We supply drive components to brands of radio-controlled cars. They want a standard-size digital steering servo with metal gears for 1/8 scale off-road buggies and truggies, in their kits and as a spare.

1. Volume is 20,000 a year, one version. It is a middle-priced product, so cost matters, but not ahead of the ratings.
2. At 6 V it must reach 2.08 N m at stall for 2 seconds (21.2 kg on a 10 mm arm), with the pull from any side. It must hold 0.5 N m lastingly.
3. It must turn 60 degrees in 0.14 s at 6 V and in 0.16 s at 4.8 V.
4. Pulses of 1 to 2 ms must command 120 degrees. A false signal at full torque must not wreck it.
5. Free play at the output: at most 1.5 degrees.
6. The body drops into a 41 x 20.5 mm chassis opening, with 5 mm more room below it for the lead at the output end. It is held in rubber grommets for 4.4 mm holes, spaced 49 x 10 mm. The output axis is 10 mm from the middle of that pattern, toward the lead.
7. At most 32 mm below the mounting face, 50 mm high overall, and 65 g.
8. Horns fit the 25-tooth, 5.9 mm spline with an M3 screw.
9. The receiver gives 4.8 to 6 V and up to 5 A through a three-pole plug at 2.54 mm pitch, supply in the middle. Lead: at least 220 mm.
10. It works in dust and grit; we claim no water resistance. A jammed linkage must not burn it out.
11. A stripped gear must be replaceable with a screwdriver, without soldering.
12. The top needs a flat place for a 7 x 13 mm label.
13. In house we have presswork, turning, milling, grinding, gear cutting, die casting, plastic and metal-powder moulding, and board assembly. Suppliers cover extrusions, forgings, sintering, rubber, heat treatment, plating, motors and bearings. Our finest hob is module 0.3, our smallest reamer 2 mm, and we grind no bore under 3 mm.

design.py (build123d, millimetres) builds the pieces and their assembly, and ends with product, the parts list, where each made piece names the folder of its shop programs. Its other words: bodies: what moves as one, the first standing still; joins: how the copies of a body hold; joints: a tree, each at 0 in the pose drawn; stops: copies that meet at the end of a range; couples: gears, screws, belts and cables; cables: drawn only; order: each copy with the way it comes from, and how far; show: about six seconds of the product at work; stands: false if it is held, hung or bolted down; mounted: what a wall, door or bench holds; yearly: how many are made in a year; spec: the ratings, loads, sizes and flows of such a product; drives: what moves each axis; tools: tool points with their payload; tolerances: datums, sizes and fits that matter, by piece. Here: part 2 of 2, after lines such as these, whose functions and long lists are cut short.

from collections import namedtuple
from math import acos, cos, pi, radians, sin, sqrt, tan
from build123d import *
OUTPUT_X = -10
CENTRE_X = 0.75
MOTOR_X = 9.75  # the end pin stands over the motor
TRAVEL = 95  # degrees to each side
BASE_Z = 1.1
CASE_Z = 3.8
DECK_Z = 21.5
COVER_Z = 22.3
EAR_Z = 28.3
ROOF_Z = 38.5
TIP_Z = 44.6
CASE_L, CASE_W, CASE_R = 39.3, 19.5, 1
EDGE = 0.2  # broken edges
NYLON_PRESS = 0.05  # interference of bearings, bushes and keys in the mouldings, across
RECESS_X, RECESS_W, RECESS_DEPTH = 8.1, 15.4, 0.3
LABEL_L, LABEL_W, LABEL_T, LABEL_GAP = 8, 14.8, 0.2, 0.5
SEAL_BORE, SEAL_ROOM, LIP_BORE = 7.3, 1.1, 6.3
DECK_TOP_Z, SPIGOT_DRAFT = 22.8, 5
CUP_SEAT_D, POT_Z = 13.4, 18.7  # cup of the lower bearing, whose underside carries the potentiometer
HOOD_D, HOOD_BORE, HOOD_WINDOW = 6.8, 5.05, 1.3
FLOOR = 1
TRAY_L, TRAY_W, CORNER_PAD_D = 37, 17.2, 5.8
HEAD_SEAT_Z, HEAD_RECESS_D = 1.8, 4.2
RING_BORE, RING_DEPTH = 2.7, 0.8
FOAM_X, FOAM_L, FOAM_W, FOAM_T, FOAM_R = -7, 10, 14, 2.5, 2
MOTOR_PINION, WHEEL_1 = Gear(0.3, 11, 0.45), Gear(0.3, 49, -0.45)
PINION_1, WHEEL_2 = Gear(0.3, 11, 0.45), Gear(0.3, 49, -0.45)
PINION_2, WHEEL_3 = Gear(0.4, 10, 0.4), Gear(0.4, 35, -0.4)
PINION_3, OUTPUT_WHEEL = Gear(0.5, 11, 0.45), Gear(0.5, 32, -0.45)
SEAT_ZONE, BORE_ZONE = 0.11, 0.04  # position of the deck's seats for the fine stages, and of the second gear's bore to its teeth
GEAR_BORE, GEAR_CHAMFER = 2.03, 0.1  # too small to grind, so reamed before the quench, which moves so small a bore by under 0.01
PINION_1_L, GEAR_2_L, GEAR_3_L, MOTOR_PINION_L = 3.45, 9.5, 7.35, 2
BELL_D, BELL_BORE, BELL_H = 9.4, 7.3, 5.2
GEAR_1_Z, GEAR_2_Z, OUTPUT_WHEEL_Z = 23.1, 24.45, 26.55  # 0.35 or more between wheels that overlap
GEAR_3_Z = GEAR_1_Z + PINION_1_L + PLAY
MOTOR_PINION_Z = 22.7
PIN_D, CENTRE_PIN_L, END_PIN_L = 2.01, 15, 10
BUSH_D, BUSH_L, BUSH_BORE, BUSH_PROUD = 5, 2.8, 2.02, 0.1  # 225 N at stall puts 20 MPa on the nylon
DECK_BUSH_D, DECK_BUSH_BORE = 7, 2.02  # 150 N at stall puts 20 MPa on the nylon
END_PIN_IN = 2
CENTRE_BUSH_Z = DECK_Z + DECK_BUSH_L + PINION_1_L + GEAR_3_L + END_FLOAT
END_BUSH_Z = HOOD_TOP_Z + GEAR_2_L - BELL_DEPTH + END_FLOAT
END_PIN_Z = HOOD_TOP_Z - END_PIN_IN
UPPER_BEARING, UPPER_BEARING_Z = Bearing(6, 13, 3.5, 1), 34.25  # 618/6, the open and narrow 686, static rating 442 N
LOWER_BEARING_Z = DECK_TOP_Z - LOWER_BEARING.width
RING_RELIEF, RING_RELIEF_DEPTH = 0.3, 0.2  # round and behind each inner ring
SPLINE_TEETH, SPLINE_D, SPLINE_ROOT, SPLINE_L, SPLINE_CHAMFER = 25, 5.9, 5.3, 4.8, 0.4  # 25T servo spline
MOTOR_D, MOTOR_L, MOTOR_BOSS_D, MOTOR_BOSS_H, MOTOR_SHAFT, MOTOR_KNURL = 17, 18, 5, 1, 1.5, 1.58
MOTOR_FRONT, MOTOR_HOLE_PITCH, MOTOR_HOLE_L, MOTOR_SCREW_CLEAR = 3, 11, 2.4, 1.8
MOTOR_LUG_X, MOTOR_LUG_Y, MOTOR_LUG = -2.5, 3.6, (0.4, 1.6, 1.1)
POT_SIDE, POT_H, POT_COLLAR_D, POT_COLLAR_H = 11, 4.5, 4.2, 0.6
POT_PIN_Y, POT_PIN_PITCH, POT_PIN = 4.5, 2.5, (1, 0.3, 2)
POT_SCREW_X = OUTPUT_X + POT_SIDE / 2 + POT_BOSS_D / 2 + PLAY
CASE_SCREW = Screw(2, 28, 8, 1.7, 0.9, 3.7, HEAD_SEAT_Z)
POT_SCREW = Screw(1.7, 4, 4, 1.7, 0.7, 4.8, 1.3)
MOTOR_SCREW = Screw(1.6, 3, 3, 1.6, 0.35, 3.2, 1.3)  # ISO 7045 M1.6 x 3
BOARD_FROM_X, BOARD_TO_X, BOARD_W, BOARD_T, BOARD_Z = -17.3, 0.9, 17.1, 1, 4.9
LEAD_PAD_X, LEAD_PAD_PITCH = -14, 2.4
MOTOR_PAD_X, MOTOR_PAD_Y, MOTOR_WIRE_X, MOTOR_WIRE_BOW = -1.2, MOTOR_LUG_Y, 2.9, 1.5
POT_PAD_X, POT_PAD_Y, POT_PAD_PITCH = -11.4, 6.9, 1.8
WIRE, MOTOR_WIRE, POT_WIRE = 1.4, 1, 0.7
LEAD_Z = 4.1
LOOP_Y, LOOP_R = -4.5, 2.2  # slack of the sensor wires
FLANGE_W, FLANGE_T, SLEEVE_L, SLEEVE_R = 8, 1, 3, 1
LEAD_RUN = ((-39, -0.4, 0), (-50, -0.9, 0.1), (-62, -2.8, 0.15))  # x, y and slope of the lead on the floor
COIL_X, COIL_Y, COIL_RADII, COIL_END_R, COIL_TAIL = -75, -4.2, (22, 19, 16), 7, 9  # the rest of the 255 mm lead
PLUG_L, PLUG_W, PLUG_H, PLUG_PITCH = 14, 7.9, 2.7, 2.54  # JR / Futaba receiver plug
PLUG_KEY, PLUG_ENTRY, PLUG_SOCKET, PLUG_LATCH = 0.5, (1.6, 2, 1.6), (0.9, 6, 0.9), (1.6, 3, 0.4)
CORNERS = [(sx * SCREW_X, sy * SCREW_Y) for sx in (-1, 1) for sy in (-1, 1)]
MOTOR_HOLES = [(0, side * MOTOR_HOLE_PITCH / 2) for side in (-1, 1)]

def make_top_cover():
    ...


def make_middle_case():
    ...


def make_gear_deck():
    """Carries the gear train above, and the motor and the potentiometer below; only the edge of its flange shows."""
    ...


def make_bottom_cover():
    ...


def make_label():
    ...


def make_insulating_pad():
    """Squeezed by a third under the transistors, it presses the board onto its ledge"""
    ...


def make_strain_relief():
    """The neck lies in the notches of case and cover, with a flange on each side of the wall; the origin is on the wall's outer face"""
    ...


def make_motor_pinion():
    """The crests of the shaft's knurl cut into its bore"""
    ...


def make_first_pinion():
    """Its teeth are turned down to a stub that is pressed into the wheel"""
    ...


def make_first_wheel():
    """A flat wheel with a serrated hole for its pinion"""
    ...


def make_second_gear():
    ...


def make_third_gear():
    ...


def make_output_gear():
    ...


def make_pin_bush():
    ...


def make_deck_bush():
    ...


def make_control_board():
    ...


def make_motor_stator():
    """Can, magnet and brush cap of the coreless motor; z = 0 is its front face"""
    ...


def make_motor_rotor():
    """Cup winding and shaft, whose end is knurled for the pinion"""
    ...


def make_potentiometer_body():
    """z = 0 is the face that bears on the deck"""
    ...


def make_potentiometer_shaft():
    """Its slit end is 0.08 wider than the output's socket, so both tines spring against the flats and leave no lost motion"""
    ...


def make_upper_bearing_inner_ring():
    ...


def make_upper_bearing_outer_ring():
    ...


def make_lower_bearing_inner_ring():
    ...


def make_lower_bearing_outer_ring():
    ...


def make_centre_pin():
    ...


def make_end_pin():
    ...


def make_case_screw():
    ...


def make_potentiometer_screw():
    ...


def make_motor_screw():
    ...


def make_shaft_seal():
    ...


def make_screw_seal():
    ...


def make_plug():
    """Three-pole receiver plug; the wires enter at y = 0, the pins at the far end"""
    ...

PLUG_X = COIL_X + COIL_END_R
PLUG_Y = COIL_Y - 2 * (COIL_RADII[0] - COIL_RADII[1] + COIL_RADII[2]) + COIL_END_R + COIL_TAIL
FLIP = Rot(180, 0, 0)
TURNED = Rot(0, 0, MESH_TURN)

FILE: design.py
if __name__ == "__main__":
    pin_bush, case_screw, motor_screw, screw_seal = make_pin_bush(), make_case_screw(), make_motor_screw(), make_screw_seal()
    assembly = Compound(children=[
        Pos(0, 0, CASE_Z) * make_middle_case(),  # Middle case-1
        make_top_cover(),  # Top cover-1
        make_gear_deck(),  # Gear deck-1
        make_bottom_cover(),  # Bottom cover-1
        Pos(RECESS_X + LABEL_GAP + LABEL_L / 2, 0, ROOF_Z - RECESS_DEPTH) * make_label(),  # Label-1
        *[Pos(x, y, HEAD_SEAT_Z) * FLIP * case_screw for x, y in CORNERS],  # Case screw
        *[Pos(x, y, HEAD_SEAT_Z + RING_DEPTH / 2) * screw_seal for x, y in CORNERS],  # Screw seal
        Pos(MOTOR_X, 0, DECK_Z) * make_motor_stator(),  # Motor stator-1
        Pos(MOTOR_X, 0, DECK_Z) * make_motor_rotor(),  # Motor rotor-1
        *[Pos(MOTOR_X + x, y, DECK_TOP_Z) * motor_screw for x, y in MOTOR_HOLES],  # Motor screw
        Pos(MOTOR_X, 0, MOTOR_PINION_Z) * TURNED * make_motor_pinion(),  # Motor pinion-1
        Pos(CENTRE_X, 0, GEAR_1_Z) * TURNED * make_first_wheel(),  # First wheel-1
        Pos(CENTRE_X, 0, GEAR_1_Z) * TURNED * make_first_pinion(),  # First pinion-1
        Pos(MOTOR_X, 0, GEAR_2_Z) * TURNED * make_second_gear(),  # Second gear-1
        Pos(CENTRE_X, 0, GEAR_3_Z + GEAR_3_L) * FLIP * make_third_gear(),  # Third gear-1
        Pos(OUTPUT_X, 0, OUTPUT_WHEEL_Z) * make_output_gear(),  # Output gear-1
        Pos(CENTRE_X, 0, DECK_Z) * make_centre_pin(),  # Centre pin-1
        Pos(MOTOR_X, 0, END_PIN_Z) * make_end_pin(),  # End pin-1
        Pos(CENTRE_X, 0, DECK_Z) * make_deck_bush(),  # Deck bush-1
        Pos(CENTRE_X, 0, CENTRE_BUSH_Z + BUSH_L) * FLIP * pin_bush,  # Pin bush-1
        Pos(MOTOR_X, 0, END_BUSH_Z + BUSH_L) * FLIP * pin_bush,  # Pin bush-2
        Pos(OUTPUT_X, 0, UPPER_BEARING_Z) * make_upper_bearing_inner_ring(),  # Upper bearing inner ring-1
        Pos(OUTPUT_X, 0, UPPER_BEARING_Z) * make_upper_bearing_outer_ring(),  # Upper bearing outer ring-1
        Pos(OUTPUT_X, 0, LOWER_BEARING_Z) * make_lower_bearing_inner_ring(),  # Lower bearing inner ring-1
        Pos(OUTPUT_X, 0, LOWER_BEARING_Z) * make_lower_bearing_outer_ring(),  # Lower bearing outer ring-1
        Pos(OUTPUT_X, 0, UPPER_BEARING_Z + UPPER_BEARING.width + RING_RELIEF_DEPTH + SEAL_ROOM / 2) * make_shaft_seal(),  # Shaft seal-1
        Pos(OUTPUT_X, 0, POT_Z) * make_potentiometer_body(),  # Potentiometer body-1
        Pos(OUTPUT_X, 0, POT_Z) * make_potentiometer_shaft(),  # Potentiometer shaft-1
        Pos(POT_SCREW_X, 0, POT_Z - POT_H) * FLIP * make_potentiometer_screw(),  # Potentiometer screw-1
        Pos(0, 0, BOARD_Z) * make_control_board(),  # Control board-1
        Pos(FOAM_X, 0, BASE_Z + FLOOR) * make_insulating_pad(),  # Insulating pad-1
        Pos(-CASE_L / 2, 0, LEAD_Z) * make_strain_relief(),  # Strain relief-1
        Pos(PLUG_X, PLUG_Y, 0) * make_plug(),  # Plug-1
    ])


def lead_wire(lane):
    """One wire of the ribbon (lane 1 black, 0 red, -1 white): from its pad, through the strain relief, down to the floor and round the coil to the plug."""
    side, floor = lane * WIRE, WIRE / 2
    relief_x = FLANGE_T - TRAY_L / 2
    way = [([LEAD_PAD_X, lane * LEAD_PAD_PITCH, BOARD_Z - floor], [relief_x - LEAD_PAD_X, 2 * (side - lane * LEAD_PAD_PITCH), 0]),
           ([relief_x, side, LEAD_Z], [-1, 0, 0]),
           ([-CASE_L / 2 - FLANGE_T - SLEEVE_L, side, LEAD_Z], [-1, 0, 0]),
           *(([x, y + side, floor], [-1, -slope, 0]) for x, y, slope in LEAD_RUN)]
    y, start = COIL_Y, 90
    for r, sweep in [(r, 180) for r in COIL_RADII] + [(COIL_END_R, 90)]:
        centre_y = y - r * sin(radians(start))
        for angle in map(radians, range(start, start + sweep, 45)):
            way.append(([COIL_X + (r + side) * cos(angle), centre_y + (r + side) * sin(angle), floor], [-sin(angle), cos(angle), 0]))
        y, start = centre_y + r * sin(radians(start + sweep)), start + sweep
    way.append(([PLUG_X + side, y, floor], [0, 1, 0]))
    way += [([PLUG_X + lane * PLUG_PITCH, PLUG_Y + depth, PLUG_H / 2], [0, 1, 0]) for depth in (0, PLUG_ENTRY[1])]
    return [["case", point, direction] for point, direction in way]


def motor_wire(side):
    """From its pad, in a slack bow under the web and the motor's end, to its lug"""
    z = DECK_Z - MOTOR_L - MOTOR_WIRE / 2 - EDGE
    return [["case", [MOTOR_PAD_X, side * MOTOR_PAD_Y, BOARD_Z - MOTOR_WIRE / 2], [1, side / 2, -1]],
            ["case", [MOTOR_WIRE_X, side * (MOTOR_LUG_Y + MOTOR_WIRE_BOW), z], [1, 0, 0]],
            ["case", [MOTOR_X + MOTOR_LUG_X - MOTOR_LUG[0] / 2, side * MOTOR_LUG_Y, z], [1, -side / 2, 0]]]


def sensor_wire(lane):
    """From the potentiometer's pin to its pad, in a loop that lets the board come out of the case for soldering"""
    pin_x, pad_x = OUTPUT_X + lane * POT_PIN_PITCH, POT_PAD_X + lane * POT_PAD_PITCH
    top, foot = POT_Z - POT_H - POT_PIN[2], BOARD_Z + BOARD_T
    way = [([pin_x, POT_PIN_Y, top], [0, 0, -1]),
           ([pin_x, POT_PIN_Y - LOOP_R, top - LOOP_R], [0, -1, 0]),
           ([pad_x, LOOP_Y, foot + 3 * LOOP_R], [0, -1, 0]),
           ([pad_x, LOOP_Y - LOOP_R, foot + 2 * LOOP_R], [0, 0, -1]),
           ([pad_x, LOOP_Y, foot + LOOP_R], [0, 1, 0]),
           ([pad_x, POT_PAD_Y - LOOP_R, foot + LOOP_R], [0, 1, 0]),
           ([pad_x, POT_PAD_Y, foot], [0, 0, -1])]
    return [["case", point, direction] for point, direction in way]


def made(folder, material, finish):
    return {"folder": folder, "material": material, "finish": finish}


def plastics_screw(name, screw, grams):
    return {"bought": name, "material": "bolt steel 23MnB4", "finish": "blackened steel", "grams": grams,
            "threads": [{"male": True, "d": screw.d, "pitch": -screw.pitch, "from": [0, 0, screw.thread - screw.length], "to": [0, 0, -screw.length]}]}


def hinge(name, body, x):
    return {"name": name, "type": "hinge", "on": "case", "moves": body, "at": [x, 0, EAR_Z], "axis": [0, 0, 1]}


def mesh(follower, driver, small, large, between):
    return {"follows": follower, "drive": driver, "ratio": -large.teeth / small.teeth, "between": between}


def down(*copies, travel=25):
    return {"put": list(copies), "from": [0, 0, 1], "travel": travel}


def up(*copies, travel=25):
    return {"put": list(copies), "from": [0, 0, -1], "travel": travel}


BLACK = "#303236 plastic"
MOTOR = "coreless DC motor 17 x 18 with knurled 1.5 mm shaft, 1.58 over the crests, and two M1.6 holes, 6 V, 16500 rpm, stall 14.5 mNm at 4.2 A"
POTENTIOMETER = "rotary servo potentiometer 5 kOhm linear, 11 mm, slit shaft, 220 degrees"
UPPER, LOWER = "ball bearing 618/6, open, 6 x 13 x 3.5", "ball bearing 618/5, open, 5 x 11 x 3"
STALL_TORQUE, RATED_ARM = 2.08, 10  # N m at 6 V: 21.2 kg on an arm of 10 mm
LASTING_TORQUE = 0.5  # N m: 1 A and 1.45 W in the winding

product = {
    "name": "Digital steering servo",
    "yearly": 20000,
    "pieces": {
        "Top cover": made("top_cover", "PA6-GF30", BLACK),
        "Middle case": made("middle_case", "aluminium 6063-T6", "#b01c30 anodised aluminium"),
        "Gear deck": made("gear_deck", "PA6-GF30", BLACK),
        "Bottom cover": made("bottom_cover", "PA6-GF30", BLACK),
        "Label": made("label", "PET", "#d8452f plastic"),
        "Insulating pad": made("insulating_pad", "foam", "black foam"),
        "Strain relief": made("strain_relief", "rubber NBR", "black rubber"),
        "Motor pinion": made("motor_pinion", "brass C360", "brass"),
        "First wheel": made("first_wheel", "aluminium 7075-T6", "aluminium"),
        "First pinion": made("first_pinion", "case-hardening steel 16MnCr5", "steel"),
        "Second gear": made("second_gear", "case-hardening steel 16MnCr5", "steel"),
        "Third gear": made("third_gear", "case-hardening steel 16MnCr5", "steel"),
        "Output gear": made("output_gear", "case-hardening steel 16MnCr5", "nickel"),
        "Pin bush": made("pin_bush", "brass C360", "brass"),
        "Deck bush": made("deck_bush", "brass C360", "brass"),
        "Control board": made("control_board", "FR4", "green"),
        "Motor stator": {"bought": MOTOR, "material": "steel DC01", "finish": "zinc steel", "grams": 14,
                         "threads": [{"male": False, "d": MOTOR_SCREW.d, "pitch": MOTOR_SCREW.pitch, "from": [x, y, 0], "to": [x, y, -MOTOR_HOLE_L]} for x, y in MOTOR_HOLES]},
        "Motor rotor": {"bought": MOTOR, "material": "copper", "finish": "copper", "grams": 3},  # its shaft is steel
        "Potentiometer body": {"bought": POTENTIOMETER, "material": "PBT-GF30", "finish": "black plastic", "grams": 0.8},
        "Potentiometer shaft": {"bought": POTENTIOMETER, "material": "acetal (POM)", "finish": "black plastic", "grams": 0.3},
        "Upper bearing inner ring": {"bought": UPPER, "material": "bearing steel 100Cr6", "finish": "steel", "grams": 0.55},
        "Upper bearing outer ring": {"bought": UPPER, "material": "bearing steel 100Cr6", "finish": "steel", "grams": 1.35},
        "Lower bearing inner ring": {"bought": LOWER, "material": "bearing steel 100Cr6", "finish": "steel", "grams": 0.35},
        "Lower bearing outer ring": {"bought": LOWER, "material": "bearing steel 100Cr6", "finish": "steel", "grams": 0.8},
        "Centre pin": {"bought": "hardened and ground pin 2.01 x 15, sold in steps of 0.01", "material": "bearing steel 100Cr6", "finish": "steel", "grams": 0.37},
        "End pin": {"bought": "hardened and ground pin 2.01 x 10, sold in steps of 0.01", "material": "bearing steel 100Cr6", "finish": "steel", "grams": 0.25},
        "Motor screw": {"bought": "ISO7045 M1.6x3", "finish": "blackened steel"},  # set with thread lock
        "Case screw": plastics_screw("pan-head screw for plastics 2 x 28, cross recess", CASE_SCREW, 0.62),
        "Potentiometer screw": plastics_screw("washer-head screw for plastics 1.7 x 4, cross recess", POT_SCREW, 0.2),
        # The rings keep grit out and grease in. The seams are only clamped face to face: the servo is not sold as waterproof.
        "Shaft seal": {"bought": "ORING 6x0.8", "material": "rubber NBR"},
        "Screw seal": {"bought": "ORING 1.7x0.6", "material": "rubber NBR"},
        "Plug": {"bought": "JR servo plug connector for supply and signal, 3 poles at 2.54 mm, 6 V, 4 A for seconds", "material": "PA6", "finish": "black plastic", "grams": 0.5},
    },
    "bodies": {
        "case": ["Middle case-1"],
        "output": ["Output gear-1", "Upper bearing inner ring-1", "Lower bearing inner ring-1", "Potentiometer shaft-1"],
        "third gear": ["Third gear-1"],
        "second gear": ["Second gear-1"],
        "first gear": ["First wheel-1", "First pinion-1"],
        "rotor": ["Motor rotor-1", "Motor pinion-1"],
    },
    "joins": [
        ["Motor pinion-1", "Motor rotor-1", "press"],
        ["First pinion-1", "First wheel-1", "press"],  # its serration carries the torque
        ["Upper bearing outer ring-1", "Top cover-1", "press"],
        ["Lower bearing outer ring-1", "Gear deck-1", "press"],
        ["Deck bush-1", "Gear deck-1", "press"],
        ["Pin bush-1", "Top cover-1", "press"],
        ["Pin bush-2", "Top cover-1", "press"],
        ["Gear deck-1", "End pin-1", "overmould"],
        ["Gear deck-1", "Top cover-1", "press"],  # its keys
        ["Potentiometer shaft-1", "Output gear-1", "press"],  # its tines
        ["Label-1", "Top cover-1", "glue"],  # label and pad are self-adhesive
        ["Insulating pad-1", "Bottom cover-1", "glue"],
    ],
    "joints": [
        {**hinge("output", "output", OUTPUT_X), "range": [-TRAVEL, TRAVEL]},  # between the stops; pulses of 1 to 2 ms use the middle 120 degrees
        hinge("third gear", "third gear", CENTRE_X),
        hinge("second gear", "second gear", MOTOR_X),
        hinge("first gear", "first gear", CENTRE_X),
        hinge("rotor", "rotor", MOTOR_X),
    ],
    "stops": [{"joint": "output", "at": side * TRAVEL, "between": ["Output gear-1", "Top cover-1"]} for side in (-1, 1)],
    "couples": [
        mesh("third gear", "output", PINION_3, OUTPUT_WHEEL, ["Third gear-1", "Output gear-1"]),
        mesh("second gear", "third gear", PINION_2, WHEEL_3, ["Second gear-1", "Third gear-1"]),
        mesh("first gear", "second gear", PINION_1, WHEEL_2, ["First pinion-1", "Second gear-1"]),
        mesh("rotor", "first gear", MOTOR_PINION, WHEEL_1, ["Motor pinion-1", "First wheel-1"]),
    ],
    # The motor is wound to turn the output by 60 degrees within 0.16 s at 4.8 V, and within 0.14 s at 6 V.
    # The board reads the motor's current on a shunt, and after 2 s of stall cuts it back to that of the lasting torque.
    "drives": [{"joint": "output", "by": ["Motor stator-1", "Motor rotor-1"], "rated": LASTING_TORQUE, "peak": STALL_TORQUE, "speed": 429, "brake": False}],
    "tools": [{"on": "Output gear-1", "at": [OUTPUT_X, -RATED_ARM, TIP_Z], "payload_kg": 21.2}],
    # Rails: 4.8 to 6 V, 4 A at stall, from the receiver through the plug and the red and black 22 AWG wires to the bridge;
    #        3.3 V, 10 mA, from the board's regulator to the microcontroller and the potentiometer.
    # Motor: bridge of four 35 A MOSFETs over a 10 milliohm shunt, two 26 AWG wires. Potentiometer: ADC input, three 30 AWG wires.
    # Command: 1 to 2 ms pulses on the white wire. There is no brake, fan or stop button: the receiver's switch cuts the supply.
    "cables": [
        *[{"d": WIRE, "finish": f"{colour} plastic", "through": lead_wire(lane)} for lane, colour in ((1, "black"), (0, "red"), (-1, "white"))],
        *[{"d": MOTOR_WIRE, "finish": f"{colour} plastic", "through": motor_wire(side)} for side, colour in ((1, "red"), (-1, "black"))],
        *[{"d": POT_WIRE, "finish": f"{colour} plastic", "through": sensor_wire(lane)} for lane, colour in ((1, "black"), (0, "yellow"), (-1, "red"))],
    ],
    "order": [
        {"group": "first gear", "steps": [{"put": ["First wheel-1"]}, down("First pinion-1", travel=5)]},
        # the pinion is pressed on until it is flush with the shaft's end
        {"group": "motor", "steps": [{"put": ["Motor stator-1", "Motor rotor-1"]}, down("Motor pinion-1", travel=5)]},
        {"group": "deck", "steps": [
            {"put": ["End pin-1"]},
            up("Gear deck-1", travel=5),  # moulded round it
            down("Deck bush-1", travel=10),
            down("Lower bearing inner ring-1", "Lower bearing outer ring-1", travel=10),
            up("@motor", travel=12),  # it seats on the deck, lugs toward the board
            down("Motor screw-1", "Motor screw-2", travel=16),
            up("Potentiometer body-1", "Potentiometer shaft-1", travel=16),
            up("Potentiometer screw-1", travel=8),  # its wires are soldered on now, and its shaft is turned to mid travel
        ]},
        {"group": "top cover", "steps": [{"put": ["Top cover-1"]}, up("Pin bush-1", "Pin bush-2", "Shaft seal-1", travel=18),
                                         up("Upper bearing inner ring-1", "Upper bearing outer ring-1", travel=18)]},
        {"group": "bottom cover", "steps": [{"put": ["Bottom cover-1"]}, down("Insulating pad-1", travel=5)]},
        *[{"group": f"screw {n}", "steps": [{"put": [f"Case screw-{n}"]}, down(f"Screw seal-{n}", travel=30)]} for n in (1, 2, 3, 4)],
        {"put": ["Middle case-1"]},
        down("@deck"),  # heat-sink paste on the motor's can fills the gap to its bore
        {"put": ["@first gear"], "path": [[-1.5, 0, 0], [0, 0, 15]]},  # it slides under the hood into mesh
        down("Centre pin-1", travel=10),
        down("Second gear-1", travel=14),
        down("Output gear-1", travel=20),
        down("Third gear-1", travel=20),
        down("@top cover"),  # teeth and pins are greased first
        # the lead, threaded through its strain relief, and the five wires are soldered to the board before it goes in, the motor's lugs after
        up("Control board-1", travel=12),
        up("Strain relief-1", travel=6),
        up("@bottom cover", travel=6),
        *[up(f"@screw {n}", travel=30) for n in (1, 2, 3, 4)],
        down("Label-1", travel=8),
        down("Plug-1", travel=5),  # it comes crimped to the lead
    ],
    "show": [
        {"move": {"output": 60}, "seconds": 1},
        {"move": {"output": -60}, "seconds": 1.5},
        {"move": {"output": 90}, "seconds": 1.5},
        {"move": {"output": -90}, "seconds": 1.5},
        {"move": {"output": 0}, "seconds": 1},
    ],
    "tolerances": {
        "Gear deck": {"features": [{"at": [x, 0, z], "d": d, "position": SEAT_ZONE} for x, z, d in (
            (CENTRE_X, COVER_Z, DECK_BUSH_D - NYLON_PRESS), (MOTOR_X, COVER_Z, HOOD_BORE), (MOTOR_X, END_PIN_Z + END_PIN_IN / 2, PIN_D))]},
        "Second gear": {"features": [{"at": [0, 0, BELL_H], "d": GEAR_BORE, "position": BORE_ZONE}]},
    },
    "stands": False,  # it can stand on its screw heads, but takes load only when screwed to a chassis by its ears
    "mounted": ["Top cover-1"],
    "spec": {
        "grams": 57,
        "volts": 6,
        "size": [None, None, 45],
        "mates": [["Output gear-1", "M3"]],
        "watts": 24,  # at stall
        "loads": [{"joint": "output", "newton_metres": STALL_TORQUE},
                  {"on": "Output gear-1", "newtons": 1000 * STALL_TORQUE / RATED_ARM, "way": [1, 0, 0], "at": [OUTPUT_X, 0, TIP_Z - SPLINE_L / 2]}],
    },
}
